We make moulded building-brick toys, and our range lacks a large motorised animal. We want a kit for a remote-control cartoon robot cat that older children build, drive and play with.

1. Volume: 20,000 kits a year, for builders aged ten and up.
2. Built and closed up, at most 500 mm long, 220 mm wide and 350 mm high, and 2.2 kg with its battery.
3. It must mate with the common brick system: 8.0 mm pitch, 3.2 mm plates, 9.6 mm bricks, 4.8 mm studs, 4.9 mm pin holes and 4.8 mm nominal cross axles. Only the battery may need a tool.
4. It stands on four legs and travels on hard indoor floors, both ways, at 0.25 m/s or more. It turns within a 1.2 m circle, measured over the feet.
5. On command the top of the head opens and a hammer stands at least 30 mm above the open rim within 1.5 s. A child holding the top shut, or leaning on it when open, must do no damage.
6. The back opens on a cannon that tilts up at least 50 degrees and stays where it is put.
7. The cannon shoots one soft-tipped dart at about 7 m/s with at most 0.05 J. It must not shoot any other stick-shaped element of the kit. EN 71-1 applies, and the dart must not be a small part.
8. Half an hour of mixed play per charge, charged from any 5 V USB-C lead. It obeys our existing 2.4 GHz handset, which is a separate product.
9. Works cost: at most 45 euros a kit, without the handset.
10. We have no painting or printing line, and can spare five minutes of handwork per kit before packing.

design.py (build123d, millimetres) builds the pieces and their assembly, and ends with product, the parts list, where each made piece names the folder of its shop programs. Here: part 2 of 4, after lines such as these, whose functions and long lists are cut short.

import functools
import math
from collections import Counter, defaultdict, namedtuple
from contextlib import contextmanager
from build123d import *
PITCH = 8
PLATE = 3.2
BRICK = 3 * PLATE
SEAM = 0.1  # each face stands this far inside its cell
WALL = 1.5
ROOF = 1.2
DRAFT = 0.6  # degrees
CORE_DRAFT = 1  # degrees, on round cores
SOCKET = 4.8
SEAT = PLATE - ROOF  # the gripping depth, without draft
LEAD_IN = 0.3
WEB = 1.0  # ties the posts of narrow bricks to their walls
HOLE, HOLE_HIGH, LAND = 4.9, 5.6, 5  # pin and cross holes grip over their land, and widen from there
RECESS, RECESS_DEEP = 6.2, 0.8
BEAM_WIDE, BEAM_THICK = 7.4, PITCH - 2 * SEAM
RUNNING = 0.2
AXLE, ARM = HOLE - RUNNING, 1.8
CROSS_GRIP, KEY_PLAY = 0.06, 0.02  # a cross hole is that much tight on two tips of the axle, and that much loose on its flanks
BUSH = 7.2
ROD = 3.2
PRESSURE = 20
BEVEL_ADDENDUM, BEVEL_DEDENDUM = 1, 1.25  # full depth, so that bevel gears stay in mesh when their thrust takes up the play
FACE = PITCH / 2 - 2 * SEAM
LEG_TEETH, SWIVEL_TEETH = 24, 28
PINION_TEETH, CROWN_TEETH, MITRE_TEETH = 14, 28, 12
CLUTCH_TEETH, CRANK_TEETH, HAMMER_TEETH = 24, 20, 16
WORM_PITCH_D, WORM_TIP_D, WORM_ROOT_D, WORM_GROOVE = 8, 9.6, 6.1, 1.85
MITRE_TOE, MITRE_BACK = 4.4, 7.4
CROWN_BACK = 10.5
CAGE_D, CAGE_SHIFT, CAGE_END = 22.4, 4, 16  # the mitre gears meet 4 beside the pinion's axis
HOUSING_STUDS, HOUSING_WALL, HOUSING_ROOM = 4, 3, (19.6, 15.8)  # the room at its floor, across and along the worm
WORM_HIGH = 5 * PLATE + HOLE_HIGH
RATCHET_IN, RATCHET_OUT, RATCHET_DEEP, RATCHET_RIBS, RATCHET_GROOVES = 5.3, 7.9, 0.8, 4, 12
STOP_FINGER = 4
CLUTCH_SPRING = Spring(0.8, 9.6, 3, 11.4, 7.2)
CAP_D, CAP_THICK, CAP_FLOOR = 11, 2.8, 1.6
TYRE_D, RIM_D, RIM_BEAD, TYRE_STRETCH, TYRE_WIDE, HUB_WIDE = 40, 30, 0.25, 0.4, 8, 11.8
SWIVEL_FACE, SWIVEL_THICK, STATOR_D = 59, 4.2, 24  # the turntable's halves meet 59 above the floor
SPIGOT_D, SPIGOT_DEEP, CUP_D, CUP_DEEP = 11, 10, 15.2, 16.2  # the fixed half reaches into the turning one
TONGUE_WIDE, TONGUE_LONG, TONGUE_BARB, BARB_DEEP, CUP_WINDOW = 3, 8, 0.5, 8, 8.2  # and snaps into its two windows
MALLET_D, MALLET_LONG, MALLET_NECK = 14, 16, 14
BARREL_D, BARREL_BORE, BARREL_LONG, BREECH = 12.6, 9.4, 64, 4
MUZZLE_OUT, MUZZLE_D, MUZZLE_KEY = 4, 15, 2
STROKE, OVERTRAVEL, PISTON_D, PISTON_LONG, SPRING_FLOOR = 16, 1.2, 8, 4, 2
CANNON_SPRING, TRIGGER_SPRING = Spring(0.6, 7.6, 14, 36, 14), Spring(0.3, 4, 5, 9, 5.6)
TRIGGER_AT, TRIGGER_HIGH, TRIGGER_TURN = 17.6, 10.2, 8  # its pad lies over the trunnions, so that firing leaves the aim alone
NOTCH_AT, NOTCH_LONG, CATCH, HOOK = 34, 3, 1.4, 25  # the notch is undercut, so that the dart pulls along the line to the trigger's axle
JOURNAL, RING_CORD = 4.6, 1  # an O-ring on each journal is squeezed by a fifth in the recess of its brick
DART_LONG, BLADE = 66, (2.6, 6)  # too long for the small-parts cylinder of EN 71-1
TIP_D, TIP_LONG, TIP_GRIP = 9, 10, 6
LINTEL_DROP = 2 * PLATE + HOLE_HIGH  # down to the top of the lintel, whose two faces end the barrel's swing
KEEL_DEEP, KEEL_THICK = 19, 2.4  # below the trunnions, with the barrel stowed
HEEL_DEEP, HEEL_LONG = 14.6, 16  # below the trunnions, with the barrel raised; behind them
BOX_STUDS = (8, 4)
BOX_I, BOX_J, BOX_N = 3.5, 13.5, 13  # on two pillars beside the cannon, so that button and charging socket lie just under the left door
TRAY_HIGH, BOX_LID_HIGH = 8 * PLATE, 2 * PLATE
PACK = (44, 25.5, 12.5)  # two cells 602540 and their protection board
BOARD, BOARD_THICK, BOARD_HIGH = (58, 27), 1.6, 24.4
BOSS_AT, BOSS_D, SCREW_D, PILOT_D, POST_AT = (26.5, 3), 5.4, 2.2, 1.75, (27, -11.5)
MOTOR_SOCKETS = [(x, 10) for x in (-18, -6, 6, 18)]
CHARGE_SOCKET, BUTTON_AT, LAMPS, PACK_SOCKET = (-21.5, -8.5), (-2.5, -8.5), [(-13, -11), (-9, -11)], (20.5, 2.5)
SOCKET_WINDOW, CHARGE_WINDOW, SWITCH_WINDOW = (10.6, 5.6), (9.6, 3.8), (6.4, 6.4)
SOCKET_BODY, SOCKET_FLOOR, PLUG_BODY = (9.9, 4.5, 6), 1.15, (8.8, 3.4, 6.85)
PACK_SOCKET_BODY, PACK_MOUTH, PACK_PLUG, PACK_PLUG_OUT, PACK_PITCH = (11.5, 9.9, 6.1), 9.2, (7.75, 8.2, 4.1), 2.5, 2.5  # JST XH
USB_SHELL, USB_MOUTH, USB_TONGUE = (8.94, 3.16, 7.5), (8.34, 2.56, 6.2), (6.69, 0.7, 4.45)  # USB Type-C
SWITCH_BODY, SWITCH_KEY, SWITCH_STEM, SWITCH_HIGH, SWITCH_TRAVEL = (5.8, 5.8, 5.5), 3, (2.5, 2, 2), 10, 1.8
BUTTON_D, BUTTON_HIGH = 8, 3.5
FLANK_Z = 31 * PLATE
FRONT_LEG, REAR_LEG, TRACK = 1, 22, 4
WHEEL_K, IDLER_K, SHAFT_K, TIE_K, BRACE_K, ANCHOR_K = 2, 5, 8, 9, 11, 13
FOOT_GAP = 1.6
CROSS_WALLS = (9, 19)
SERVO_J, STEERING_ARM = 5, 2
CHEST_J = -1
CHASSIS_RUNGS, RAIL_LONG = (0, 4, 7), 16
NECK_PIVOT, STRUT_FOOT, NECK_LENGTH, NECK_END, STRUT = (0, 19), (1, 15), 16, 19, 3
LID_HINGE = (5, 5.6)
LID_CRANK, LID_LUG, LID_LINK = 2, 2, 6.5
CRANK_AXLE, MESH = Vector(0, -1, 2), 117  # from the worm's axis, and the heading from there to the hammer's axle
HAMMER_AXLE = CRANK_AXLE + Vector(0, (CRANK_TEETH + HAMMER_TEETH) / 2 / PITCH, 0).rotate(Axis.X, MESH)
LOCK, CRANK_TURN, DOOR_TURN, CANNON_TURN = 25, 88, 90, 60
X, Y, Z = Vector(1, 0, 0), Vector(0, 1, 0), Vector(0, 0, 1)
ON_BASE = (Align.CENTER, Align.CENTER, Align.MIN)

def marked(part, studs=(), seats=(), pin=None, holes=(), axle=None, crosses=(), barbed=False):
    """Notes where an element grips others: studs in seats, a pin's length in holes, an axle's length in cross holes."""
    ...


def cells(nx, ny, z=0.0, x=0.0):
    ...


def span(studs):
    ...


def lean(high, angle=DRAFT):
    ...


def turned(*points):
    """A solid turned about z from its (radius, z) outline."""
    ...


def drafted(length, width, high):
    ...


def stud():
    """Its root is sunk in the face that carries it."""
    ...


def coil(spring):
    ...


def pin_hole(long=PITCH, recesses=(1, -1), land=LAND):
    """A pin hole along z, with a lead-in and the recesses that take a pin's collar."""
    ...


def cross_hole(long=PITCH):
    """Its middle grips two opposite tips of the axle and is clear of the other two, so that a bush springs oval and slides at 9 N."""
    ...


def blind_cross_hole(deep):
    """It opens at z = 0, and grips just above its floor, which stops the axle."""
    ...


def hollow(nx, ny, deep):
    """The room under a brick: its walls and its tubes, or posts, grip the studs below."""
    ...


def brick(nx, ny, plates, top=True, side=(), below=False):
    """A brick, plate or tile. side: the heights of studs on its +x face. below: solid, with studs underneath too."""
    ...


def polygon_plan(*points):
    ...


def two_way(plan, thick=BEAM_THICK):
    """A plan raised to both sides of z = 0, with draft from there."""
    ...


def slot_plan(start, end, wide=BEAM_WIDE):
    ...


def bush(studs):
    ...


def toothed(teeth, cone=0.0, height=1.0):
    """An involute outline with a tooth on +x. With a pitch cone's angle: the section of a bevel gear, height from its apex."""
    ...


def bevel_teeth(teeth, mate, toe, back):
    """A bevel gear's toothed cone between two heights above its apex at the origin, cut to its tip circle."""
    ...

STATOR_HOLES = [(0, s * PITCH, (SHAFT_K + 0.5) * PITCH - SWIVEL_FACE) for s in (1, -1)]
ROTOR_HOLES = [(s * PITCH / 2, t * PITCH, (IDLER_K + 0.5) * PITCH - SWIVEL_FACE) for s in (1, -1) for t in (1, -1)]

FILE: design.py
def make_turntable_top():
    """The fixed half, with its face at z = 0. Its spigot takes the knocks on the foot, and two barbed tongues carry the foot when the cat is lifted."""
    high, r, tip = STATOR_HOLES[0][2], SPIGOT_D / 2, SPIGOT_DEEP - LEAD_IN
    with BuildPart() as barbs:
        crest = [(r + TONGUE_BARB, -BARB_DEEP), (r + TONGUE_BARB, -BARB_DEEP - LEAD_IN)]
        add(turned((r - WEB, -BARB_DEEP), *crest, (r - LEAD_IN, -tip), (r - WEB, -tip)))
        Box(CUP_D, TONGUE_WIDE, 2 * SPIGOT_DEEP, mode=Mode.INTERSECT)
    with BuildPart() as part:
        with Locations((0, 0, SEAM)):
            Cone(STATOR_D / 2, STATOR_D / 2 - lean(PLATE), PLATE, align=ON_BASE)
            add(drafted(BEAM_THICK, span(3), high + BEAM_WIDE / 2))
        add(turned((0, WEB), (r, WEB), (r, 0), (r - lean(tip), LEAD_IN - tip), (r - lean(tip) - LEAD_IN, -tip), (0, -tip)))
        core = [(r - WALL - SEAM * 3, -tip), (r - WALL - SEAM * 3 - lean(tip), 0), (HOLE / 2, SEAM), (HOLE / 2 + lean(2 * PITCH, CORE_DRAFT), 2 * PITCH)]
        add(turned((0, -tip), *core, (0, 2 * PITCH)), mode=Mode.SUBTRACT)
        add(barbs.part)
        with Locations(*[(0, s * (TONGUE_WIDE + WALL - LEAD_IN) / 2, -tip) for s in (1, -1)]):
            add(drafted(CUP_D, WALL - LEAD_IN, TONGUE_LONG), mode=Mode.SUBTRACT)
        with Locations(*[(0, y, 0) for _, y, _ in STATOR_HOLES]):
            add(drafted(SOCKET, PITCH / 2, high - RECESS / 2 - ROOF), mode=Mode.SUBTRACT)
        with Locations(*STATOR_HOLES):
            add(pin_hole(), rotation=(0, 90, 0), mode=Mode.SUBTRACT)
    return marked(part.part, holes=STATOR_HOLES)


def barb_slots():
    """They split the lugs of the turning half, where the barbs of two pins meet."""
    with BuildPart() as slots:
        with Locations(*[(0, s * PITCH, ROTOR_HOLES[0][2] - PITCH / 2) for s in (1, -1)]):
            add(drafted(2 * (RECESS_DEEP + SEAM + lean(PITCH)), PITCH + SEAM, PITCH / 2 + RECESS / 2 + SEAM))
    return slots.part


def cup_windows():
    """The barbs of the fixed half run in them, through 28 degrees each way."""
    with BuildPart() as windows:
        with Locations((0, 0, -SPIGOT_DEEP)):
            Box(STATOR_D, CUP_WINDOW, SPIGOT_DEEP - BARB_DEEP + RUNNING, align=ON_BASE)
    return windows.part


def make_turntable_ring():
    """The turning half: a toothed disc under z = 0, a cup whose floor keys and stops the steering axle, and two hollow lugs."""
    low, bore = ROTOR_HOLES[0][2], (SPIGOT_D + RUNNING) / 2
    with BuildPart() as lug:
        with Locations(Location((0, 0, -SWIVEL_THICK / 2), (180, 0, 0))):
            add(drafted(span(2), BEAM_WIDE + 2 * SEAM, BEAM_WIDE / 2 - low))
        extrude(Plane.YZ * slot_plan((0, 0), (0, low), BEAM_WIDE + 4 * SEAM), 2 * PITCH, both=True, mode=Mode.INTERSECT)
    with BuildPart() as part:
        extrude(toothed(SWIVEL_TEETH), SWIVEL_THICK, dir=-Z)
        with Locations((0, PITCH), (0, -PITCH)):
            add(lug.part)
        add(turned((0, -WEB), (CUP_D / 2, -WEB), (CUP_D / 2 - lean(CUP_DEEP), -CUP_DEEP), (0, -CUP_DEEP)))
        add(turned((0, 0), (bore + LEAD_IN, 0), (bore, -LEAD_IN), (bore - lean(SPIGOT_DEEP), -SPIGOT_DEEP), (0, -SPIGOT_DEEP)), mode=Mode.SUBTRACT)
        add(cup_windows(), mode=Mode.SUBTRACT)
        with Locations((0, 0, -SPIGOT_DEEP)):
            add(blind_cross_hole(LAND), mode=Mode.SUBTRACT)
        with Locations(*[Location(spot, (0, math.copysign(90, spot[0]), 0)) for spot in ROTOR_HOLES]):
            add(pin_hole(PITCH, (1,)), mode=Mode.SUBTRACT)
        add(barb_slots(), mode=Mode.SUBTRACT)
        with Locations(*[Location((0, s * (bore + 2 * WALL + SEAM), 0), (180, 0, 0)) for s in (1, -1)]):
            add(drafted(1.5 * PITCH, 2 * WALL, SPIGOT_DEEP), mode=Mode.SUBTRACT)
    return marked(part.part, holes=ROTOR_HOLES, crosses=[(0, 0, -SPIGOT_DEEP - LAND / 2)])


def make_wheel():
    """A web, a hub and a rim with a bead"""
    half, rim, hub = TYRE_WIDE / 2, RIM_D / 2, BUSH / 2
    side = [(0, HUB_WIDE / 2), (hub, HUB_WIDE / 2), (hub + lean(HUB_WIDE / 2), WEB), (rim - SEAT - lean(half), WEB), (rim - SEAT, half), (rim - lean(half), half)]
    with BuildPart() as part:
        add(turned(*side, (rim, WEB), (rim + RIM_BEAD, 0), (rim, -WEB), *[(r, -z) for r, z in side[::-1]]))
        add(cross_hole(2 * PITCH), mode=Mode.SUBTRACT)
        with PolarLocations(PITCH + SEAM * 3, 6):
            add(turned((0, -half), (HOLE / 2 + lean(half, CORE_DRAFT), -half), (HOLE / 2, 0), (HOLE / 2 + lean(half, CORE_DRAFT), half), (0, half)), mode=Mode.SUBTRACT)
    return marked(part.part, crosses=[(0, 0, 0)])


def make_tyre():
    """Stretched onto the rim, with a groove for its bead"""
    bore = (RIM_D - TYRE_STRETCH) / 2
    with BuildPart() as part:
        Cylinder(TYRE_D / 2, TYRE_WIDE)
        fillet(part.edges().filter_by(GeomType.CIRCLE), SEAT)
        Cylinder(bore, TYRE_WIDE, mode=Mode.SUBTRACT)
        add(turned((0, WEB), (bore, WEB), (bore + RIM_BEAD, 0), (bore, -WEB), (0, -WEB)), mode=Mode.SUBTRACT)
    return marked(part.part)


CAGE_ROOM = (MITRE_TEETH + 2 * BEVEL_ADDENDUM, MITRE_BACK + SEAM)
GATE_PIPS, PIP_D = 4, 2  # on the crown's back, as high as the hub


def cage_window():
    wide, deep = CAGE_ROOM
    with BuildPart() as window:
        with Locations(Location((0, CAGE_D, -CAGE_SHIFT), (90, 0, 0))):
            add(drafted(wide + 2 * lean(CAGE_D + deep), 2 * (deep + lean(CAGE_D + deep)), CAGE_D + deep))
    return window.part


def make_differential_cage():
    """Along z, with the crown's apex at the origin. The window opens to +y, and the loose mitre gear turns on the stub in it."""
    r, deep = CAGE_D / 2, CAGE_ROOM[1]
    with BuildPart() as part:
        add(bevel_teeth(CROWN_TEETH, PINION_TEETH, CROWN_BACK / 2.5, CROWN_BACK))
        add(turned((0, -deep - CAGE_SHIFT - PLATE), (r - lean(CAGE_D), -deep - CAGE_SHIFT - PLATE), (r, CROWN_BACK - 1), (0, CROWN_BACK - 1)))
        add(turned((0, -CAGE_END), (BUSH / 2, -CAGE_END), (BUSH / 2, CAGE_END - CAGE_SHIFT), (0, CAGE_END - CAGE_SHIFT)))
        floor = deep - CAGE_SHIFT + PLATE
        add(turned((BUSH / 2 + SEAM, floor), (r - SEAT, floor), (r - SEAT + SEAM, CROWN_BACK), (BUSH / 2, CROWN_BACK)), mode=Mode.SUBTRACT)
        add(cage_window(), mode=Mode.SUBTRACT)
        with Locations((0, 0, CROWN_BACK)), PolarLocations(r, GATE_PIPS):
            Cone(PIP_D / 2 + SEAM, PIP_D / 2, CAGE_END - CAGE_SHIFT - CROWN_BACK, align=ON_BASE)
        with Locations(Location((0, -deep - 1, -CAGE_SHIFT), (-90, 0, 0))):
            Cylinder(AXLE / 2, deep + 1 - MITRE_TOE, align=ON_BASE)
        Cylinder(HOLE / 2, 4 * CAGE_END, mode=Mode.SUBTRACT)
    return marked(part.part)


def ratchet(count, more):
    """Radial ribs with flanks at 45 degrees, on the clutch gear's +z face."""
    with BuildPart() as rib:
        with Locations((RATCHET_IN - more, 0, FACE / 2)):
            flat, deep = LEAD_IN / 2, RATCHET_DEEP + more / 3
            section = polygon_plan((flat, -deep), (flat + deep + SEAM, SEAM), (-flat - deep - SEAM, SEAM), (-flat, -deep))
            add(extrude(Plane.YZ * section, RATCHET_OUT - RATCHET_IN - LEAD_IN + 2 * more, dir=X, mode=Mode.PRIVATE))
    return Compound([Rot(Z=360 * k / count) * rib.part for k in range(count)])


CAP_AT = FACE / 2 + CLUTCH_SPRING.fitted
SLEEVE_END = CAP_AT + CAP_THICK - CAP_FLOOR


def make_clutch_gear():
    """Free on the sleeve of the hub. A spring presses its grooves onto the hub's ribs"""
    with BuildPart() as part:
        extrude(toothed(CLUTCH_TEETH), FACE / 2, both=True)
        Cylinder((BUSH + RUNNING) / 2, FACE, mode=Mode.SUBTRACT)
        add(ratchet(RATCHET_GROOVES, SEAM), mode=Mode.SUBTRACT)
    return marked(part.part)


def make_clutch_hub():
    """Keyed to the crank's axle; its sleeve carries gear, spring and cap. Its finger meets the end walls of the housing at both ends of the lid's way"""
    back, end = FACE / 2 + SEAT, PITCH - SEAM
    wall = HOUSING_ROOM[1] / 2 + lean(WORM_HIGH + CRANK_AXLE.Z * PITCH - PLATE - SOCKET)
    long = (wall - STOP_FINGER / 2) / math.sin(math.radians(CRANK_TURN / 2))
    with BuildPart() as part:
        sleeve = [(0, -SLEEVE_END), (BUSH / 2 - lean(SLEEVE_END), -SLEEVE_END), (BUSH / 2, FACE / 2)]
        add(turned(*sleeve, (RATCHET_OUT, FACE / 2), (RATCHET_OUT, back), (BUSH / 2, back), (BUSH / 2 - lean(end - back), end), (0, end)))
        add(ratchet(RATCHET_RIBS, 0))
        finger = Rot(Z=CRANK_TURN / 2 - 90 - CRANK_ANGLE) * Pos(0, 0, back) * slot_plan((0, 0), (long, 0), STOP_FINGER)
        extrude(finger, end - back, dir=Z, taper=DRAFT)
        with Locations((0, 0, (FACE / 2 + end) / 2)):
            add(cross_hole(4 * PITCH), mode=Mode.SUBTRACT)
    return marked(part.part, crosses=[(0, 0, (FACE / 2 + end) / 2)])


def make_clutch_cap():
    """Welded onto the end of the sleeve at the works, it seats the spring and closes the clutch into one element"""
    r, seat, floor, bore = CAP_D / 2, BUSH / 2 - lean(CAP_AT) + KEY_PLAY, CAP_THICK - CAP_FLOOR, HOLE / 2 + SEAM
    outside = [(r, 0), (r, CAP_THICK - 2 * LEAD_IN), (r - 2 * LEAD_IN, CAP_THICK)]
    return marked(turned((seat + LEAD_IN, 0), *outside, (bore + LEAD_IN, CAP_THICK), (bore, CAP_THICK - LEAD_IN), (bore, floor), (seat, floor), (seat, LEAD_IN)))


def make_clutch_spring():
    return coil(CLUTCH_SPRING)


HOUSING_WORM = Vector(PITCH / 2, PITCH / 2, WORM_HIGH)
HOUSING_AXLES = [HOUSING_WORM + (axle_at - Y * CRANK_AXLE.Y) * PITCH for axle_at in (CRANK_AXLE, HAMMER_AXLE)]


def make_gear_housing():
    """A tub on a tile. It holds worm, clutch and hammer at their centres, and keeps their tooth forces off the studs"""
    (wide, long), (crank, hammer), boss = HOUSING_ROOM, HOUSING_AXLES, BEAM_WIDE / 2 + WEB
    middle, top = HOUSING_WORM.X + PITCH - 2 * SEAM - wide / 2, hammer.Z + boss
    front, back = hammer.Y - boss - WEB, crank.Y + long / 2 + HOUSING_WALL

    with BuildSketch(Plane.YZ) as side:
        with BuildLine():
            shoulder = (hammer.Y + boss * math.sqrt(0.5), hammer.Z + boss * math.sqrt(0.5))
            Polyline(shoulder, (back, crank.Z + PITCH / 2), (back, 0), (front, 0), (front, hammer.Z), (hammer.Y - boss, hammer.Z))
            RadiusArc((hammer.Y - boss, hammer.Z), shoulder, boss)
        make_face()
    with BuildPart() as tub:
        with Locations((middle, (front + back) / 2, SEAT + SEAM)):
            add(drafted(wide + 2 * HOUSING_WALL, back - front, top))
        extrude(side.sketch, 3 * PITCH, both=True, mode=Mode.INTERSECT)
        rooms = [(middle, crank.Y, PLATE, wide, long), (middle, crank.Y - long - HOUSING_WALL, PLATE, wide, long)]
        rooms += [(middle, 0, crank.Z, wide + 2 * lean(crank.Z - PLATE), 5 * PITCH), (crank.X - RATCHET_DEEP / 2, 0, WORM_HIGH + boss, FACE + 2 * WEB, 5 * PITCH)]
        for x, y, z, across, along in rooms:
            more = 2 * lean(top + 1 - z)
            with Locations(Location((x, y, top + 1), (180, 0, 0))):
                add(drafted(across + more, along + more, top + 1 - z), mode=Mode.SUBTRACT)
        with Locations(HOUSING_WORM):
            Cylinder(HOLE / 2, 5 * PITCH, rotation=(90, 0, 0), mode=Mode.SUBTRACT)
        with Locations(*HOUSING_AXLES):
            Cylinder(HOLE / 2, 5 * PITCH, rotation=(0, 90, 0), mode=Mode.SUBTRACT)
    with BuildPart() as part:
        add(brick(HOUSING_STUDS, HOUSING_STUDS, 1, top=False))
        add(tub.part)
    return marked(part.part, seats=cells(HOUSING_STUDS, HOUSING_STUDS))


def make_worm():
    """One start, right-handed, lead pi; its groove crosses +x at z = 0"""
    lead, half, slant = math.pi, span(2) / 2, math.tan(math.radians(PRESSURE))
    edges = [(d / 2, WORM_GROOVE / 2 + (d - WORM_PITCH_D) / 2 * slant) for d in (WORM_ROOT_D, WORM_TIP_D + 2 * SEAM)]
    with BuildPart() as groove:
        with BuildLine() as path:
            Helix(lead, lead, WORM_PITCH_D / 2)
        with BuildSketch(Plane.XZ):
            with BuildLine():
                Polyline(*edges, *[(r, -z) for r, z in edges[::-1]], close=True)
            make_face()
        sweep(path=path.line, is_frenet=True)
    with BuildPart() as part:
        Cylinder(WORM_TIP_D / 2, 2 * half, rotation=(0, 0, 90))
        for k in range(-3, 3):
            with Locations((0, 0, k * lead)):
                add(groove.part, mode=Mode.SUBTRACT)
        add(cross_hole(2 * PITCH), mode=Mode.SUBTRACT)
    return marked(part.part, crosses=[(0, 0, 0)])


def make_mallet():
    """Keyed to the hammer's arm by its lug at the origin; the head lies along y, hollow from both ends"""
    with BuildPart() as part:
        add(two_way(slot_plan((0, 0), (MALLET_NECK - PLATE, 0))))
        with Locations((MALLET_NECK, 0, 0)):
            Cylinder(MALLET_D / 2, MALLET_LONG, rotation=(90, 0, 0))
        r, end = MALLET_D / 2 - SEAT, MALLET_LONG / 2
        with Locations(*[Location((MALLET_NECK, 0, 0), (90 * s, 0, 0)) for s in (1, -1)]):
            add(turned((0, WEB), (r - lean(end), WEB), (r, end), (0, end)), mode=Mode.SUBTRACT)
        add(cross_hole(), mode=Mode.SUBTRACT)
        with Locations((MALLET_NECK - MALLET_D / 2 - WALL, 0, 0)):
            Box(SEAT, BEAM_WIDE - 2 * WALL, PITCH, mode=Mode.SUBTRACT)
    return marked(part.part, crosses=[(0, 0, 0)])


TRUNNIONS = 1.5 * PITCH - 3 * SEAM
PISTON_AT = CANNON_SPRING.fitted - SPRING_FLOOR
DART_AT = PISTON_AT + PISTON_LONG
MUZZLE_IN = BARREL_LONG - DART_AT - STROKE
TRIGGER_AXLE = Vector(0, TRIGGER_HIGH, TRIGGER_AT)
PEG_LONG = (TRIGGER_SPRING.fitted - TRIGGER_AT * math.sin(math.radians(TRIGGER_TURN))) / 2  # the two pegs in the spring end the trigger's travel


def bore_radius(z):
    return BARREL_BORE / 2 - lean(BARREL_LONG - z)


def barrel_bore():
    r = BARREL_BORE / 2
    return turned((0, -SPRING_FLOOR), (bore_radius(-SPRING_FLOOR), -SPRING_FLOOR), (r, BARREL_LONG - LEAD_IN), (r + LEAD_IN, BARREL_LONG), (0, BARREL_LONG))


def peg():
    r = TRIGGER_SPRING.outer / 2 - TRIGGER_SPRING.wire - RUNNING
    return turned((0, -WEB), (r, -WEB), (r, PEG_LONG - WEB), (LEAD_IN, PEG_LONG), (0, PEG_LONG))


def barrel_heel():
    """A fin behind the breech. With the barrel raised, its upright face lies against the back of the lintel."""
    face, tip = lean(LINTEL_DROP + BRICK - HEEL_DEEP) - span(1) / 2, -HEEL_DEEP / math.tan(math.radians(CANNON_TURN))
    raised = [(LEAD_IN - LINTEL_DROP, face), (-HEEL_DEEP, face), (-HEEL_DEEP, tip)]
    outline = [tuple(Vector(point).rotate(Axis.Z, CANNON_TURN))[:2] for point in raised]
    with BuildSketch() as plan:
        Rectangle(ROD, 2 * HEEL_LONG)
    with BuildPart() as heel:
        add(two_way(plan.sketch, BARREL_D), rotation=(90, 0, 0))
        extrude(Plane.YZ * polygon_plan(*outline, (BREECH, -BREECH), (outline[0][0], -BREECH)), ROD, both=True, mode=Mode.INTERSECT)
    return heel.part


def make_barrel():
    """Along +z from its trunnions; +y is up. Two lugs carry the trigger.
    Keel and heel are its stops: they straddle the lintel, so that they load the trunnion bricks across their studs"""
    r, lug = BARREL_D / 2, PITCH / 2 + SEAM
    j, end = JOURNAL / 2, 2.5 * PITCH - SEAM
    collar = [(j, TRUNNIONS - WALL), (BUSH / 2, TRUNNIONS - WALL), (BUSH / 2, TRUNNIONS), (j, TRUNNIONS)]
    with BuildPart() as lugs:
        with Locations(*[Location((s * (lug + WALL), 0, TRIGGER_AT), (-90, 0, 0)) for s in (1, -1)]):
            add(drafted(2 * WALL, PITCH + SEAM * 4, 2 * PITCH))
        extrude(Plane.YZ * slot_plan((0, TRIGGER_AT), (TRIGGER_HIGH, TRIGGER_AT), PITCH + SEAM * 5), PITCH, both=True, mode=Mode.INTERSECT)
        with Locations(TRIGGER_AXLE):
            Cylinder(HOLE / 2, 2 * PITCH, rotation=(0, 90, 0), mode=Mode.SUBTRACT)
    with BuildPart() as part:
        add(turned((0, -BREECH - 2 * LEAD_IN), (ROD / 4, -BREECH - 2 * LEAD_IN), (r, -BREECH), (r, BARREL_LONG), (0, BARREL_LONG)))
        add(barrel_heel())
        with Locations(Location((0, 0, span(1) / 2 - lean(LINTEL_DROP + BRICK) + PITCH / 2), (90, 0, 0))):
            add(drafted(KEEL_THICK, PITCH, KEEL_DEEP))
        for s in (1, -1):
            add(turned((0, 0), (j, 0), *collar, (j, end - LEAD_IN), (j - LEAD_IN, end), (0, end)), rotation=(0, 90 * s, 0))
        add(lugs.part)
        with Locations(Location((0, r, 0), (-90, 0, 0))):
            add(peg())
            add(turned((0, -WEB), (TRIGGER_SPRING.outer / 2 + LEAD_IN, -WEB), (TRIGGER_SPRING.outer / 2 + LEAD_IN, 0), (0, 0)))
        add(barrel_bore(), mode=Mode.SUBTRACT)
        with Locations((0, r, NOTCH_AT + SEAT)):
            Box(PLATE + 2 * RUNNING, r, 3 * SEAT, mode=Mode.SUBTRACT)
        with Locations((0, r, BARREL_LONG)):
            Box(MUZZLE_KEY + SEAM, r, 2 * (MUZZLE_KEY + SEAM), mode=Mode.SUBTRACT)
    return marked(part.part)


def muzzle_slot():
    """Narrowest in its middle, where it passes the dart's blade and none of the kit's axles, pins or rods."""
    half = (MUZZLE_IN + MUZZLE_OUT) / 2
    with BuildPart() as slot:
        with Locations(Location((0, 0, -MUZZLE_IN)), Location((0, 0, MUZZLE_OUT), (180, 0, 0))):
            add(drafted(*[size + 2 * (RUNNING + lean(half)) for size in BLADE], half))
        add(turned((0, WEB), (BUSH / 2 + SEAM * 3, WEB), (MUZZLE_D / 2 - SEAT, MUZZLE_OUT), (0, MUZZLE_OUT)))
    return slot.part


def make_muzzle():
    """Keyed and cemented into the barrel at the works. It guides the dart, and stops the plunger short of the trigger's tooth"""
    tip, fit = bore_radius(BARREL_LONG - MUZZLE_IN) - SEAM / 2, (BARREL_BORE - SEAM) / 2
    outside = [(tip - LEAD_IN, -MUZZLE_IN), (tip, LEAD_IN - MUZZLE_IN), (fit, 0), (BARREL_D / 2, 0), (MUZZLE_D / 2, MUZZLE_OUT - WALL), (MUZZLE_D / 2, MUZZLE_OUT)]
    with BuildPart() as part:
        add(turned((0, -MUZZLE_IN), *outside, (0, MUZZLE_OUT)))
        with Locations((0, BARREL_D / 2 - ROOF, -MUZZLE_KEY)):
            Box(MUZZLE_KEY, SEAT, MUZZLE_KEY, align=ON_BASE)
        add(muzzle_slot(), mode=Mode.SUBTRACT)
        with Locations((0, BLADE[1] / 2 + ROOF, -MUZZLE_IN)):
            Box(PLATE + 2 * RUNNING, PLATE + 2 * WEB, PITCH, align=ON_BASE, mode=Mode.SUBTRACT)
    return marked(part.part)


PLUNGER_BORE = 3.2


def make_plunger():
    """A plain piston with nothing to latch on; its hollow tail guides the spring and meets the breech just past the cocked place"""
    r, end, bore = PISTON_D / 2, OVERTRAVEL - CANNON_SPRING.fitted, PLUNGER_BORE / 2
    tail = CANNON_SPRING.outer / 2 - CANNON_SPRING.wire - LEAD_IN
    piston = [(r, 0), (r, PISTON_LONG - LEAD_IN), (r - LEAD_IN, PISTON_LONG), (0, PISTON_LONG), (0, SEAT)]
    return marked(turned((bore + lean(SEAT - end), end), (tail - LEAD_IN, end), (tail, end + LEAD_IN), (tail, 0), *piston, (bore, SEAT)))


def undercut(deep):
    return deep * math.tan(math.radians(HOOK))


def make_trigger():
    """A see-saw, where it lies on the barrel: a finger presses its pad, and its tooth lifts out of the dart's notch"""
    rest, edge, top = BARREL_D / 2, BLADE[1] / 2, TRIGGER_HIGH + BEAM_WIDE / 2
    pad, nose, tip, toe = rest + TRIGGER_SPRING.fitted, NOTCH_AT + PLATE, edge - CATCH, NOTCH_AT - undercut(CATCH)
    tooth = [(rest, NOTCH_AT), (edge, NOTCH_AT), (tip, toe), (tip, toe + WALL), (tip + SEAT, nose), (TRIGGER_HIGH, nose)]
    side = [(top, -PITCH / 2), (pad, -PITCH / 2), (pad, PITCH / 2), (rest + WALL, TRIGGER_AT), (rest, NOTCH_AT - PITCH / 2), *tooth, (top, TRIGGER_AT + WEB)]
    with BuildPart() as part:
        extrude(Plane.YZ * polygon_plan(*side), PLATE / 2, both=True)
        with Locations(Location(TRIGGER_AXLE, (0, 90, 0))):
            add(bush(1))
            add(cross_hole(), mode=Mode.SUBTRACT)
        with Locations(Location((0, (pad + top) / 2, 0), (0, 90, 0))):
            add(two_way(polygon_plan(*[(s * PITCH / 2, t * (top - pad) / 2) for s, t in ((1, 1), (-1, 1), (-1, -1), (1, -1))])))
        with Locations(Location((0, pad, 0), (90, 0, 0))):
            add(peg())
    return marked(part.part, crosses=[tuple(TRIGGER_AXLE)])


def make_trigger_spring():
    return coil(TRIGGER_SPRING)


def make_friction_ring():
    """ORING 4.5x1"""
    with BuildPart() as part:
        Torus((JOURNAL - SEAM + RING_CORD) / 2, RING_CORD / 2)
    return marked(part.part)


def make_dart():
    """A flat blade with a ramp that lifts the trigger's tooth, the notch that it drops into, and a hole that keys the tip"""
    (thick, high), long, notch, deep = BLADE, DART_LONG - TIP_LONG + TIP_GRIP, NOTCH_AT - DART_AT, CATCH + RUNNING
    edge = high / 2
    ramp = [(-edge, LEAD_IN), (LEAD_IN - edge, 0), (edge - deep, 0), (edge, 2 * deep)]
    hook = [(edge, notch), (edge - deep, notch - undercut(deep)), (edge - deep, notch + NOTCH_LONG), (edge, notch + NOTCH_LONG + deep)]
    with BuildPart() as part:
        extrude(Plane.YZ * polygon_plan(*ramp, *hook, (edge, long), (-edge, long)), thick / 2, both=True)
        with Locations((0, 0, long - TIP_GRIP / 2)):
            Cylinder(ROOF, thick, rotation=(0, 90, 0), mode=Mode.SUBTRACT)
    return marked(part.part)


def make_dart_tip():
    """Soft and round, moulded over the blade"""
    with BuildPart() as part:
        with Locations((0, 0, DART_LONG - TIP_LONG)):
            Cylinder(TIP_D / 2, TIP_LONG - TIP_D / 2, align=ON_BASE)
        with Locations((0, 0, DART_LONG - TIP_D / 2)):
            Sphere(TIP_D / 2)
        add(make_dart(), mode=Mode.SUBTRACT)
    return marked(part.part)


def make_cannon_spring():
    return coil(CANNON_SPRING)


BOSSES, POSTS = ([(s * x, y) for s in (1, -1)] for x, y in (BOSS_AT, POST_AT))
SCREW_SEAT = BOARD_HIGH + BOARD_THICK + SEAT - TRAY_HIGH
LID_STUDS = [(x, y, BOX_LID_HIGH) for x, y, _ in cells(BOX_STUDS[0] - 2, 2) if y > 0 or x > PITCH]


def make_battery_tray():
    """It sits on 8 x 4 studs, and carries the board above the cells on two bosses and two ribs"""
    nx, ny = BOX_STUDS
    floor = PLATE + SEAM * 3
    with BuildPart() as part:
        add(drafted(span(nx), span(ny), TRAY_HIGH))
        add(hollow(nx, ny, SEAT), mode=Mode.SUBTRACT)
        with Locations(Location((0, 0, TRAY_HIGH), (180, 0, 0))):
            add(drafted(span(nx) - 2 * WALL, span(ny) - 2 * WALL, TRAY_HIGH - floor), mode=Mode.SUBTRACT)
        with Locations(*[(x, y, PLATE) for x, y in BOSSES]):
            Cone(BOSS_D / 2 + lean(BOARD_HIGH), BOSS_D / 2, BOARD_HIGH - PLATE, align=ON_BASE)
        with Locations(*[(x + math.copysign(PLATE, x), y, PLATE) for x, y in BOSSES]):
            add(drafted(PLATE, BOSS_D - WEB, BOARD_HIGH - PLATE))
        with Locations(*[(x + math.copysign(WALL, x), y, PLATE) for x, y in POSTS]):
            add(drafted(BOSS_D, WALL, BOARD_HIGH - PLATE))
        with Locations(*[(x, y, BOARD_HIGH) for x, y in BOSSES]):
            Cylinder(PILOT_D / 2, 2 * PITCH, mode=Mode.SUBTRACT)
    return marked(part.part, seats=cells(nx, ny))


def make_battery_lid():
    """Its two wells clamp the board; windows pass the sockets and the switch, and show the lamps"""
    nx, ny = BOX_STUDS
    foot, shrunk = BOARD_HIGH + BOARD_THICK - TRAY_HIGH, 2 * lean(TRAY_HIGH)
    with BuildPart() as part:
        add(drafted(span(nx) - shrunk, span(ny) - shrunk, BOX_LID_HIGH))
        add(drafted(span(nx) - 2 * WALL, span(ny) - 2 * WALL, BOX_LID_HIGH - WALL), mode=Mode.SUBTRACT)
        with Locations(*BOSSES):
            add(turned((0, foot), (BOSS_D / 2, foot), (BOSS_D / 2 + WEB, BOX_LID_HIGH - WEB), (0, BOX_LID_HIGH - WEB)))
            well = [(SCREW_D / 2 + SEAM, 0), (SCREW_D / 2 + SEAM, SCREW_SEAT), (SCREW_D, SCREW_SEAT), (SCREW_D + SEAM, BOX_LID_HIGH)]
            add(turned((0, 0), *well, (0, BOX_LID_HIGH)), mode=Mode.SUBTRACT)
        with BuildSketch(Plane.XY.offset(BOX_LID_HIGH)):
            with Locations(*MOTOR_SOCKETS):
                Rectangle(*SOCKET_WINDOW)
            with Locations(CHARGE_SOCKET):
                SlotOverall(*CHARGE_WINDOW)
            with Locations(BUTTON_AT):
                Rectangle(*SWITCH_WINDOW)
            with Locations(*LAMPS):
                Circle(WEB)
        extrude(amount=-WALL, mode=Mode.SUBTRACT)
        with Locations(*LID_STUDS):
            add(stud())
    return marked(part.part, LID_STUDS)


def make_button():
    """A cap, pressed on the stem of the switch"""
    r, (long, wide, deep) = BUTTON_D / 2, SWITCH_STEM
    with BuildPart() as part:
        add(turned((0, 0), (r, 0), (r - lean(BUTTON_HIGH), BUTTON_HIGH - LEAD_IN), (r - LEAD_IN, BUTTON_HIGH), (0, BUTTON_HIGH)))
        Box(long - CROSS_GRIP, wide - CROSS_GRIP, deep, align=ON_BASE, mode=Mode.SUBTRACT)
    return marked(part.part)


def make_switch():
    """Push on, push off, with two poles"""
    with BuildPart() as part:
        Box(*SWITCH_BODY, align=ON_BASE)
        with Locations((0, 0, WEB)):
            Box(SWITCH_KEY + SEAM, SWITCH_KEY + SEAM, SWITCH_HIGH, align=ON_BASE, mode=Mode.SUBTRACT)
    return marked(part.part)


def make_switch_key():
    foot, shoulder = WEB + SWITCH_TRAVEL, SWITCH_HIGH - SWITCH_STEM[2]
    with BuildPart() as part:
        with Locations((0, 0, foot)):
            Box(SWITCH_KEY, SWITCH_KEY, shoulder - foot, align=ON_BASE)
        with Locations((0, 0, shoulder)):
            Box(*SWITCH_STEM, align=ON_BASE)
    return marked(part.part)


def make_charge_socket():
    """USB Type-C, upright"""
    floor = USB_SHELL[2] - USB_MOUTH[2]
    with BuildPart() as part:
        with BuildSketch():
            SlotOverall(*USB_SHELL[:2])
        extrude(amount=USB_SHELL[2])
        with BuildSketch(Plane.XY.offset(floor)):
            SlotOverall(*USB_MOUTH[:2])
        extrude(amount=USB_MOUTH[2], mode=Mode.SUBTRACT)
        with Locations((0, 0, floor)):
            Box(*USB_TONGUE, align=ON_BASE)
    return marked(part.part)


FROM_MOUTH = (Align.MIN, Align.CENTER, Align.CENTER)


def make_pack_socket():
    """JST XH, three poles, lying, with its mouth at x = 0; the gap in its wall is the key"""
    long, wide, high = PACK_PLUG
    with BuildPart() as part:
        Box(*PACK_SOCKET_BODY, align=FROM_MOUTH)
        Box(long - PACK_PLUG_OUT, wide, high, align=FROM_MOUTH, mode=Mode.SUBTRACT)
        with Locations((0, 0, -high / 2)):
            Box(long - PACK_PLUG_OUT, wide / 2, high, align=FROM_MOUTH, mode=Mode.SUBTRACT)
    return marked(part.part)


def make_pack_plug():
    """JST XHP-3 on the leads of the pack"""
    long, wide, high = PACK_PLUG
    with BuildPart() as part:
        Box(long, wide + CROSS_GRIP, high + CROSS_GRIP, align=FROM_MOUTH)
        with Locations((0, 0, -high / 2)):
            Box(long, wide / 2 - RUNNING, WALL, align=FROM_MOUTH)
    return marked(part.part)


def make_receiver_board():
    with BuildPart() as part:
        with BuildSketch():
            RectangleRounded(*BOARD, WEB)
            with Locations(*BOSSES):
                Circle(SCREW_D / 2 + SEAM, mode=Mode.SUBTRACT)
        extrude(amount=BOARD_THICK)
    return marked(part.part)


def make_cell_pack():
    with BuildPart() as part:
        Box(*PACK, align=ON_BASE)
        fillet(part.edges().filter_by(Axis.X), SEAT)
    return marked(part.part)


def make_box_screw():
    """TAPPING 2.2x9.5"""
    return marked(turned((0, -9.5), (0.2, -9.5), (SCREW_D / 2, -7.74), (SCREW_D / 2, 0), (2.1, 0), (2.1, 1.06), (1.4, 1.83), (0, 1.83)))


def make_motor_socket():
    """JST PH, four poles, upright; the gap in its wall is the key"""
    with BuildPart() as part:
        Box(*SOCKET_BODY, align=ON_BASE)
        with Locations((0, 0, SOCKET_FLOOR)):
            Box(*PLUG_BODY, align=ON_BASE, mode=Mode.SUBTRACT)
            with Locations((0, SEAT, 0)):
                Box(SOCKET_BODY[0] / 2, SEAT, PITCH, align=ON_BASE, mode=Mode.SUBTRACT)
    return marked(part.part)

def make_motor_plug():
    """JST PHR-4 on the end of a motor's lead; its flange stands above the box."""
    with BuildPart() as part:
        Box(PLUG_BODY[0] + CROSS_GRIP, PLUG_BODY[1] + CROSS_GRIP, PLUG_BODY[2], align=ON_BASE)
        with Locations((0, PLUG_BODY[1] / 2, 0)):
            Box(SOCKET_BODY[0] / 2 - RUNNING, WEB, PLUG_BODY[2], align=ON_BASE)
        with Locations((0, 0, SOCKET_BODY[2] - SOCKET_FLOOR)):
            Box(SOCKET_BODY[0] - SEAM, SOCKET_BODY[1], PLUG_BODY[2] + SOCKET_FLOOR - SOCKET_BODY[2], align=ON_BASE)
    return marked(part.part)


# ---------------------------------------------------------------- the builder's moves
# A grid counts studs (i, j) and plates (n) or holes (k). hand = -1 mirrors it for the cat's other side.

Grid = namedtuple("Grid", "place body hand", defaults=("frame", 1))
Copy = namedtuple("Copy", "name piece place body")
KIT, NAMED, COUNT, STEPS, EXTRA_JOINS = [], {}, Counter(), [[]], []
REACH = 1.5 * PITCH
STOCK = {
    "plate": [(4, 8), (4, 6), (2, 8), (2, 6), (3, 3), (2, 4), (1, 8), (2, 3), (1, 6), (1, 5), (2, 2), (1, 4), (1, 3), (1, 2), (1, 1)],
    "double plate": [(3, 3), (1, 3)],
    "brick": [(2, 4), (1, 8), (2, 3), (1, 6), (1, 4), (1, 3), (1, 2), (1, 1)],
    "tall brick": [(1, 4)],
    "tile": [(2, 4), (2, 3), (1, 6), (2, 2), (1, 4), (1, 3), (1, 2), (1, 1)],
}


def toward(grid, way):
    """A direction of the grid, in the product's frame."""
    return (grid.place * Pos(way.X * grid.hand, way.Y, way.Z)).position - grid.place.position


def listed(vector):
    return [round(v, 6) for v in vector]


def put(piece, place, body, way, travel, label=None):
    """Adds one copy to the kit, and its step to the order of assembly."""
    COUNT[piece] += 1
    name = f"{piece}-{COUNT[piece]}"
    KIT.append(Copy(name, piece, place, body))
    STEPS[-1].append({"put": [name], "from": listed(way), "travel": travel})
    if label:
        NAMED[label] = KIT[-1]
    return name


@contextmanager
def aside(name, way, travel):
    """What is built in here goes on as one group."""
    STEPS.append([])
    yield
    steps = STEPS.pop()
    STEPS[-1] += [{"group": name, "steps": steps}, {"put": ["@" + name], "from": listed(way), "travel": travel}]


def together():
    """The last two copies are the fixed and the moving part of one bought unit."""
    moving = STEPS[-1].pop()["put"]
    STEPS[-1][-1]["put"] += moving


def detour(*moves):
    """The last step comes in by several moves, given from its place outward."""
    STEPS[-1][-1] = {"put": STEPS[-1][-1]["put"], "path": [listed(move) for move in moves]}


def lay(grid, piece, i, j, n, turn=0, way=Z, quadrant=0, label=None):
    """Presses a studded element on, with its middle at a cell and its +x side toward turn."""
    turn = (turn if grid.hand > 0 else 180 - turn) - quadrant
    place = grid.place * Location((grid.hand * i * PITCH, j * PITCH, n * PLATE), (0, 0, turn))
    return put(piece, place, grid.body, toward(grid, way), REACH, label)


def corner(grid, piece, i, j, n, turn):
    """The same for a quarter round, which bulges toward turn from its centre."""
    return lay(grid, piece, i, j, n, turn, quadrant=45)


def fill(grid, family, i0, i1, j0, j1, n, way=Z):
    """Covers the cells from (i0, j0) to (i1, j1) with the largest stock sizes that fit."""
    di, dj = (1 if i1 >= i0 else -1), (1 if j1 >= j0 else -1)
    wide, long = abs(i1 - i0) + 1, abs(j1 - j0) + 1
    a, b = next(size for u, v in STOCK[family.split(" ", 1)[1]] for size in ((u, v), (v, u)) if size[0] <= wide and size[1] <= long)
    lay(grid, f"{family} {min(a, b)}x{max(a, b)}", i0 + di * (a - 1) / 2, j0 + dj * (b - 1) / 2, n, 90 * (b > a), way)
    if b < long:
        fill(grid, family, i0, i0 + di * (a - 1), j0 + dj * b, j1, n, way)
    if a < wide:
        fill(grid, family, i0 + di * a, i1, j0, j1, n, way)


def course(grid, family, i, j, n, *lengths):
    """A row one stud wide that runs back from (i, j)."""
    for long in lengths:
        lay(grid, f"{family} 1x{long}", i, j + (long - 1) / 2, n, 90)
        j += long


def across(grid, family, i, j, n, *lengths):
    """A row one stud wide that runs across from (i, j)."""
    for long in lengths:
        lay(grid, f"{family} 1x{long}", i + (long - 1) / 2, j, n)
        i += long


def fit(grid, piece, at, axis, along=None, turn=0, way=None, travel=PITCH, body=None, label=None):
    """Slides a beam, pin, axle or gear into place along its bore; at is in holes."""
    along = along or (Y if abs(axis.Y) < 0.5 else X)
    mirrored = [Vector(v.X * grid.hand, v.Y, v.Z) for v in (Vector(at) * PITCH, along, axis)]
    place = grid.place * Plane(*mirrored).location * Rot(Z=turn * grid.hand)
    return put(piece, place, body or grid.body, toward(grid, way or axis), travel, label)


def fit_motor(grid, piece, at, axis, along, body, turn, way):
    fit(grid, piece, at, axis, along, way=way, label=piece)
    fit(grid, f"{piece} output", at, axis, along, turn, body=body, label=f"{piece} output")
    together()


def facing(grid, origin, way, body=None):
    """A grid whose studs point that way: i runs to +x (or back, on a side), and j up (or back, underneath)."""
    way, origin = Vector(way.X * grid.hand, way.Y, way.Z), Vector(origin[0] * grid.hand, *origin[1:])
    right = (Y if way.Z else Z).cross(way)
    hand = right.Y if way.X else right.X * grid.hand
    return Grid(grid.place * Plane(origin, right, way).location, body or grid.body, round(hand))


def sides(grid):
    return [("left", grid), ("right", grid._replace(hand=-1))]


def reach_angle(a, b, opposite):
    return math.degrees(math.acos((a * a + b * b - opposite * opposite) / (2 * a * b)))


def heading(v):
    """The angle of a vector seen from the cat's left: 0 is back, 90 up."""
    return math.degrees(math.atan2(v.Z, v.Y))


def pointing(angle):
    return Vector(0, math.cos(math.radians(angle)), math.sin(math.radians(angle)))


BODY = Grid(Pos(0, PITCH / 2, FLANK_Z))
CHASSIS = Grid(Pos(0, PITCH / 2, PITCH / 2))

# A post and a strut on each chassis frame carry the neck, and set the head's tilt
PIVOT, FOOT = ((CHASSIS.place * Pos(0, j * PITCH, k * PITCH)).position for j, k in (NECK_PIVOT, STRUT_FOOT))
LAST_RUNG = Vector(0, NECK_END - NECK_LENGTH, -1) * PITCH
TILT = heading(LAST_RUNG) - heading(FOOT - PIVOT) - reach_angle((FOOT - PIVOT).length, LAST_RUNG.length, STRUT * PITCH)
SKULL = Grid(Pos(PIVOT) * Rot(X=-TILT) * Pos(0, -NECK_LENGTH * PITCH, -PITCH))  # k = 0 on the worm's axis
HEAD = Grid(SKULL.place * Pos(0, 0, -9 * PLATE - HOLE_HIGH))

# The lid's crank, link and lug, and the gears that swing the hammer
LUG = Vector(0, LID_HINGE[0] - LID_LUG, LID_HINGE[1])
CRANK_ANGLE = heading(LUG - CRANK_AXLE) + reach_angle((LUG - CRANK_AXLE).length, LID_CRANK, LID_LINK)
CRANK_PIN = CRANK_AXLE + pointing(CRANK_ANGLE) * LID_CRANK
HAMMER_ANGLE = (MESH + 180 + (MESH - CRANK_ANGLE) * CRANK_TEETH / HAMMER_TEETH + 180 / HAMMER_TEETH) % (360 / HAMMER_TEETH) - 360 / HAMMER_TEETH
WORM_ANGLE = (CRANK_ANGLE + 90) * CLUTCH_TEETH
CANNON_AT = Vector(0, (CROSS_WALLS[1] + 0.5) * PITCH, FLANK_Z + 22 * PLATE + HOLE_HIGH)
BOX = BODY.place * Location((BOX_I * PITCH, BOX_J * PITCH, BOX_N * PLATE), (0, 0, 90))


# ---------------------------------------------------------------- the build, in its order


def build_floor():
    """Two layers of plates, open where the legs and the drive shaft pass, under the two rails of the chassis"""
    fill(BODY, "Red plate", -5, 5, 3, 20, -1)
    fill(BODY, "Red plate", 2, -2, -1, 6, 0)
    fill(BODY, "Red plate", 2, -2, 7, 18, 0)
    fill(BODY, "Red plate", 0, 0, 19, 21, 0)
    for _, side in sides(BODY):
        fill(side, "Red plate", 3, 5, -1, -1, 0)
        fill(side, "Red plate", 5, 3, 3, 5, 0)
        fill(side, "Red plate", 5, 3, 6, 17, 0)
        fill(side, "Red plate", 5, 3, 18, 20, 0)
        fill(side, "Red plate", 1, 2, 19, 24, 0)
        fill(side, "Red plate", 3, 5, 24, 24, 0)
    fill(BODY, "Red plate", 0, 0, 23, 24, 0)
    across(BODY, "Red plate", -5, 24, 1, 4, 3, 4)
    across(BODY, "Red plate", -5, -1, 1, 4, 3, 4)
    for _, side in sides(BODY):
        lay(side, f"Black holed brick 1x{RAIL_LONG}", 2, CHASSIS_RUNGS[-1] + (RAIL_LONG + 1) / 2, 1)


def build_chassis():
    """Each rail is spliced to a frame in front, so that pins, not studs, take the head's moment to the legs"""
    joint = CHASSIS_RUNGS[-1]
    for _, side in sides(CHASSIS):
        for j in (joint + 1, joint + 3):
            fit(side, "Black pin 2", (1.5, j, ANCHOR_K), -X)
        fit(side, "Black beam 6", (1, joint - 2, ANCHOR_K), -X, Y)
        detour(toward(side, -X) * PITCH, Z * REACH)
        for j in (joint - 2, joint):
            fit(side, "Black pin 2", (1.5, j, ANCHOR_K), X)
    fit(CHASSIS, "Tie rod", (0, FRONT_LEG + STEERING_ARM, 14), Z, X, body="tie rod")
    for _, side in sides(CHASSIS):
        fit(side, "Chassis frame", (2, 0, ANCHOR_K + 1), X, Y, travel=3 * PITCH)


def build_drive():
    """The large motor turns a differential through a bevel pair; two long axles brace the rear legs."""
    j, phase, rails = REAR_LEG, 180 / PINION_TEETH, (REAR_LEG - 1, REAR_LEG + 1)
    fit_motor(CHASSIS, "Large motor", (0, j, ANCHOR_K - FACE / PITCH), -Z, -X, "pinion", 180 - phase, Z)
    for _, side in sides(CHASSIS):
        for rail in rails:
            fit(side, "Black pin 3", (2.5, rail, ANCHOR_K), -X, way=X, travel=2 * PITCH)
    fit(CHASSIS, "Black axle 4", (0, j, 11.5), Z, X, phase, -Z, 2 * PITCH, "pinion")
    fit(CHASSIS, "Grey axle block", (0, j - 1, BRACE_K), X, Y, way=-Z, travel=2 * PITCH)
    fit(CHASSIS, "Grey half bush", (0, j, 10.25), Z, X, phase, -Z, body="pinion")
    fit(CHASSIS, "Pinion", (0, j, SHAFT_K), Z, X, phase, -Z, body="pinion", label="pinion")
    mitre = (-CAGE_SHIFT / PITCH, j, SHAFT_K)
    with aside("differential", -Z, 2 * PITCH):
        fit(CHASSIS, "Differential cage", (0, j, SHAFT_K), X, Z, body="cage", label="cage")
        fit(CHASSIS, "Spider gear", mitre, Y, X, 180 / MITRE_TEETH, -Y, 3 * PITCH, "spider", "spider gear")
        for name, way in (("left", X), ("right", -X)):
            fit(CHASSIS, "Side gear", mitre, way, way=-Y, travel=3 * PITCH, body=f"{name} half shaft", label=f"{name} side gear")
    for name, side in sides(CHASSIS):
        with aside(f"{name} rear leg", toward(side, X), 3 * PITCH):
            build_rear_leg(name, side)
        for rail in rails:
            fit(side, "Grey joiner", (1.5, rail, BRACE_K), X, way=Y * (rail - j))
    for rail in rails:
        fit(CHASSIS, "Black axle 11", (0, rail, BRACE_K), X, travel=11 * PITCH)


def build_rear_leg(name, side):
    """Three gears run down between the frames, from the half shaft to the wheel. The idler's axle is bare over the tyre: its head and its gear locate it."""
    j, rails = REAR_LEG, (REAR_LEG - 1, REAR_LEG + 1)
    shaft, idler, wheel = (side._replace(body=f"{name} {what}") for what in ("half shaft", "idler", "rear wheel"))
    long, spacer, at = (6, "Grey bush", 2) if side.hand > 0 else (5, "Grey half bush", 2.25)
    fit(side, "Yellow frame 3x13", (3, j, 14), X, -Z)
    fit(side, "Yellow beam 3", (4, j - 1, 14), X, Y)
    for rail in rails:
        fit(side, "Blue pin 3", (4.5, rail, 14), -X, way=X, travel=2 * PITCH)
    fit(shaft, f"Grey axle {long}", (6 - long / 2, j, SHAFT_K), X, travel=long * PITCH)
    fit(shaft, spacer, (at, j, SHAFT_K), -X, travel=3 * PITCH)
    fit(idler, "Grey stop axle 4", (4.5, j, IDLER_K), -X, turn=-180 / LEG_TEETH, travel=4 * PITCH)
    fit(wheel, "Black axle 4", (4.5, j, WHEEL_K), X)
    for grid, k, turn in ((shaft, SHAFT_K, 0), (idler, IDLER_K, 180 / LEG_TEETH), (wheel, WHEEL_K, 0)):
        fit(grid, "Grey gear 24", (3.75, j, k), X, turn=turn, travel=3 * PITCH, label=f"{grid.body} gear")
    fit(shaft, "Grey half bush", (4.25, j, SHAFT_K), X, travel=2 * PITCH)
    build_wheel(wheel, (4.75, j, WHEEL_K))
    for rail in rails:
        fit(side, "Yellow bush", (4, rail, BRACE_K), X)
    fit(side, "Yellow frame 3x7", (5, j, 14), X, -Z, travel=2 * PITCH)
    for rail in rails:
        fit(side, "Blue pin 2", (5.5, rail, SHAFT_K), X)
    fit(side, "Yellow frame 3x7", (6, j, WHEEL_K), X, Z)
    fit(side, "Yellow stud pin", (6, j - 1.5, SHAFT_K - 1), -Y)
    build_sleeve(side, "Yellow sleeve", "Black stud pin", (6, j - 1.5, SHAFT_K - 1))
    fit(side, "Yellow stud pin", (5, j - 1.5, 9), -Y)
    course(facing(side, (0, (j - 1.5) * PITCH, 0), -Y), "Yellow tile", 5, 8, 0, 4)
    build_foot(f"{name} rear", side, TRACK + 0.5, j, 5, (WHEEL_K, IDLER_K))


def build_sleeve(grid, sleeve, pin, at):
    """A round sleeve on a stud that points forward, with a pin in its mouth."""
    fit(grid, sleeve, at, -Y)
    fit(grid, pin, Vector(at) - Y * (BRICK + RECESS_DEEP + SEAM / 2) / PITCH, -Y)


def build_wheel(grid, at):
    with aside(grid.body, toward(grid, X), 2 * PITCH):
        rim = fit(grid, "Wheel", at, X, label=f"{grid.body} rim")
        EXTRA_JOINS.append([fit(grid, "Tyre", at, X, travel=REACH, label=f"{grid.body} tyre"), rim, "press"])


def build_front_legs():
    """Two frames hold each turntable; the steering axle is keyed in its toothed half, which carries the wheel."""
    j, rails = FRONT_LEG, (FRONT_LEG - 1, FRONT_LEG + 1)
    swivel_at = (TRACK, j, SWIVEL_FACE / PITCH - 0.5)
    for name, side in sides(CHASSIS):
        foot, wheel = side._replace(body=f"{name} foot"), side._replace(body=f"{name} front wheel")
        fit(side, "Black pin 2", (2.5, j, ANCHOR_K), X)
        for rail in rails:
            fit(side, "Black pin 3", (2.5, rail, ANCHOR_K), X)
        fit(side, "Yellow frame 3x6", (3, j, SHAFT_K), X, Z, travel=2 * PITCH)
        for rail in rails:
            for k in (SHAFT_K, BRACE_K):
                fit(side, "Blue pin 3", (3.5, rail, k), X)
        for k in (BRACE_K, ANCHOR_K):
            fit(side, "Grey pin block", (TRACK, j - 1, k), X, Y, travel=2 * PITCH)
        fit(side, "Red axle 2", (TRACK - 0.5, j + 1, TIE_K), X)
        fit(side, "Grey axle block", (TRACK, j - 1, TIE_K), X, Y)
        stator = fit(side, "Turntable top", swivel_at, Z, X, way=X, travel=2 * PITCH, label=f"{name} turntable")
        fit(side, "Yellow frame 3x4", (5, j, SHAFT_K), X, Z)
        with aside(f"{name} fork", -Z, REACH):
            EXTRA_JOINS.append([fit(foot, "Turntable ring", swivel_at, Z, X), stator, "snap"])
            for s in (1, -1):
                for rail in rails:
                    fit(foot, "Black pin 2", (TRACK + s, rail, IDLER_K), X * s)
            build_wheel(wheel, (TRACK, j, WHEEL_K))
            for s in (1, -1):
                fit(foot, "Grey frame 3x4", (TRACK + 1.5 * s, j, WHEEL_K), X * s, Z)
            fit(wheel, "Grey axle 5", (TRACK, j, WHEEL_K), X, travel=5 * PITCH)
            for s in (1, -1):
                fit(wheel, "Grey half bush", (TRACK + 2.25 * s, j, WHEEL_K), X * s)
            build_foot(f"{name} front", foot, TRACK, j, 4, (WHEEL_K, 3))
        fit(foot, "Black axle 11", (TRACK, j, 10.5), Z, travel=11 * PITCH)
        fit(foot, "Grey bush", (TRACK, j, 14), Z, travel=2 * PITCH)
    for piece, i in (("Grey joiner", -1.5), ("Grey bush", 0), ("Grey joiner", 1.5)):
        fit(CHASSIS, piece, (i, j - 1, TIE_K), X, way=-Y)
    fit(CHASSIS, "Grey axle 9", (0, j - 1, TIE_K), X, travel=10 * PITCH)


def build_steering():
    """Arms, their pins in the tie rod, and the servo whose crank runs in the rod's slot"""
    rod, crank, j = CHASSIS._replace(body="tie rod"), CHASSIS._replace(body="servo crank"), FRONT_LEG + STEERING_ARM
    for name, side in sides(CHASSIS):
        fit(side, "Black crank 3", (TRACK, FRONT_LEG, 15), Z, Y, body=f"{name} foot", label=f"{name} steering arm")
        fit(side, "Yellow stop axle", (TRACK, j, 14.5), Z, travel=2 * PITCH, body=rod.body, label=f"{name} rod pin")
    with aside("servo", Z, 2 * PITCH):
        fit_motor(CHASSIS, "Servo", (0, SERVO_J, 15.5), -Z, X, crank.body, 0, Z)
        fit(crank, "Red axle 2", (0, SERVO_J, 15.5), -Z)
        fit(crank, "Black crank 2", (0, SERVO_J, 15), -Z, -Y)
        fit(crank, "Red axle 2", (0, SERVO_J - 1, 14.5), -Z, label="servo pin")
    for _, side in sides(CHASSIS):
        for hole in (SERVO_J + 1, SERVO_J + 2):
            fit(side, "Black pin 3", (1.5, hole, 17), X)
        fit(side, "Black beam 3", (2, SERVO_J, 17), X, Y, travel=2 * PITCH)
        for hole, k in ((SERVO_J, 15), (SERVO_J + 2, 15), (SERVO_J + 2, 14)):
            fit(side, "Black pin 2", (2.5, hole, k), X)
        fit(side, "Grey frame 3x4", (3, SERVO_J + 1, 14), X, Z)


def build_foot(name, grid, i, j, axis_cell, pin_rows):
    """A shell in two halves with their studs outward, each pressed on the stud pins of one frame."""
    front = (j - axis_cell) * PITCH
    for s, half_name in ((1, "outer"), (-1, "inner")):
        for k in pin_rows:
            for rail in (j - 1, j + 1):
                fit(grid, "Grey long stud pin", (i + 2 * s, rail, k), X * s)
        half = facing(grid, (i * PITCH + s * FOOT_GAP / 2, front, PITCH), X * s)
        with aside(f"{name} foot, {half_name} half", toward(grid, X * s), 3 * PITCH):
            for n in (0, 3):
                if n:
                    lay(half, "Red side brick 1x2", 0, 0.5, n, 180)
                course(half, "Red brick", 0, 2 * bool(n), n, 2 if n else 4)
                corner(half, "Red ring brick 2x2", 1.5, 3.5, n, 135)
                corner(half, "Red ring brick 4x4", 6.5, 1.5, n, 45)
                course(half, "Red brick", 10, 0, n, 2)
                if axis_cell > 4:
                    across(half, "Red brick", 2, 5, n, 2 if n else 1)
            corner(half, "Red corner plate 3x3", 1.5, 3.5, 6, 135)
            corner(half, "Red corner plate 6x6", 6.5, 1.5, 6, 45)
            fill(half, "Red plate", 0, 2, 0, 2, 6)
            fill(half, "Red plate", 3, 4, 0, 5, 6)
            if s > 0:
                corner(half, "Red quarter tile", 1.5, 3.5, 7, 135)
                for piece in ("Red quarter tile", "Red ring tile 3x3", "Red ring tile 4x4"):
                    corner(half, piece, 6.5, 1.5, 7, 45)
                for patch in ((0, 6, 0, 3), (2, 6, 4, 5), (7, 10, 0, 1)):
                    fill(half, "Red tile", *patch, 7)
            else:
                for patch in ((2, 5, 0, 1), (2, 5, 2, 3), (6, 9, 0, 1), (6, 8, 2, 2)):
                    fill(half, "Red tile", *patch, 7)
    toe = facing(grid, (i * PITCH, front - PITCH / 2, PITCH), -Y)
    for row in (0, 1):
        lay(toe, "Red plate 1x5", 0, row, 0)
    for piece, at in (("Red toe bow 2x4", -1.5), ("Red toe bow 1x4", 0), ("Red toe bow 2x4", 1.5)):
        lay(toe, piece, at, 1.5, 0, 90)


def build_shins():
    """Yellow plates, tiles and bows on the stud pins of the legs."""
    for (name, side), (_, belly) in zip(sides(CHASSIS), sides(BODY)):
        lay(belly, "Yellow plate 1x3", TRACK, FRONT_LEG - 2, -1, way=-Z)
        outer = facing(side, (5.5 * PITCH, 0, 0), X)
        for j, k in ((FRONT_LEG, 9), (REAR_LEG, 10)):
            for rail in (j - 1, j + 1):
                fit(side, "Yellow stud pin", (5.5, rail, k), X)
        lay(outer, "Yellow plate 3x3", FRONT_LEG, 9, 0)
        lay(outer, "Yellow tile 2x3", FRONT_LEG, 8.5, 1)
        lay(outer._replace(hand=1), f"Yellow wedge plate {name}", FRONT_LEG * outer.hand, 10, 1)
        lay(outer, "Yellow plate 2x2", REAR_LEG - 0.5, 9.5, 0)
        course(outer, "Yellow plate", REAR_LEG + 1, 9, 0, 3)
        across(outer, "Yellow tile", REAR_LEG - 1, 9, 1, 3)
        across(outer, "Yellow tile", REAR_LEG - 1, 10, 1, 2)
        course(outer, "Yellow tile", REAR_LEG + 1, 10, 1, 2)
        shin = facing(side, (0, (FRONT_LEG - 1.5) * PITCH, 0), -Y)
        for i in (3, 5):
            fit(side, "Yellow stud pin", (i, FRONT_LEG - 1.5, 10), -Y)
        fill(shin, "Yellow plate", 3, 5, 8, 11, 0)
        for k in (8.5, 10.5):
            for s in (1, -1):
                lay(shin, "Yellow shin bow", TRACK + s, k, 1, 90 - 90 * s)


def build_chest_wall():
    """The wall behind the chest; the neck goes in before its two columns"""
    j = CHEST_J
    across(BODY, "Red plate", -5, j, 2, 3, 5, 3)
    across(BODY, "Red brick", -1, j, 3, 3)
    for _, side in sides(BODY):
        lay(side, "Red holed brick 1x3", 3, j, 3, 90)
        lay(side, "Red brick 1x1", 5, j, 3)
    across(BODY, "Red brick", -5, j, 6, 3, 8)
    across(BODY, "Red plate", -5, j, 9, 8, 3)
    across(BODY, "Black plate", -5, j, 10, 4, 3, 4)
    build_neck()
    for _, side in sides(BODY):
        for n in (11, 16, 21):
            lay(side, "Red tall side brick 1x2", 4.5, j, n, 270)
        for n in (11, 14, 17):
            lay(side, "Black brick 1x1", 3, j, n)
        for n in (20, 23):
            lay(side, "Red brick 1x1", 3, j, n)


def build_neck():
    """Two frames on posts and struts; the head's motor lies between them"""
    j, k = NECK_PIVOT
    top = (SKULL.place * Pos(0, NECK_END * PITCH, 0)).position
    for (_, side), (_, low) in zip(sides(SKULL), sides(CHASSIS)):
        for spot in ((j, k - 5), (j, k - 4), STRUT_FOOT):
            fit(low, "Black pin 2", (1.5, *spot), -X)
        fit(low, "Black beam 6", (1, j, k), -X, -Z)
        fit(low, f"Black beam {STRUT + 1}", (1, *STRUT_FOOT), -X, (top - FOOT).normalized())
        for spot in ((NECK_LENGTH, 1), (NECK_END, 0)):
            fit(side, "Black pin 2", (1.5, *spot), X)
        fit(side, "Black frame 3x19", (2, NECK_END, 0), -X, -Y, way=X)
        for hole in (1, 4):
            fit(side, "Black pin 2", (2.5, hole, 0), X)
    for _, side in sides(HEAD):
        lay(side, "Black holed brick 1x3", 3, 2, 9, way=X)
        lay(side, "Black holed brick 1x1", 3, 4, 9, way=X)


def bows(grid, j, n, turn, wide=9):
    """A row of head bows, symmetric about the middle."""
    for i in {9: (-3.5, -1.5, 0, 1.5, 3.5), 11: (-5, -3.5, -1.5, 0, 1.5, 3.5, 5)}[wide]:
        lay(grid, f"Red head bow {2 if i % 1 else 1}x4", i, j, n, turn)
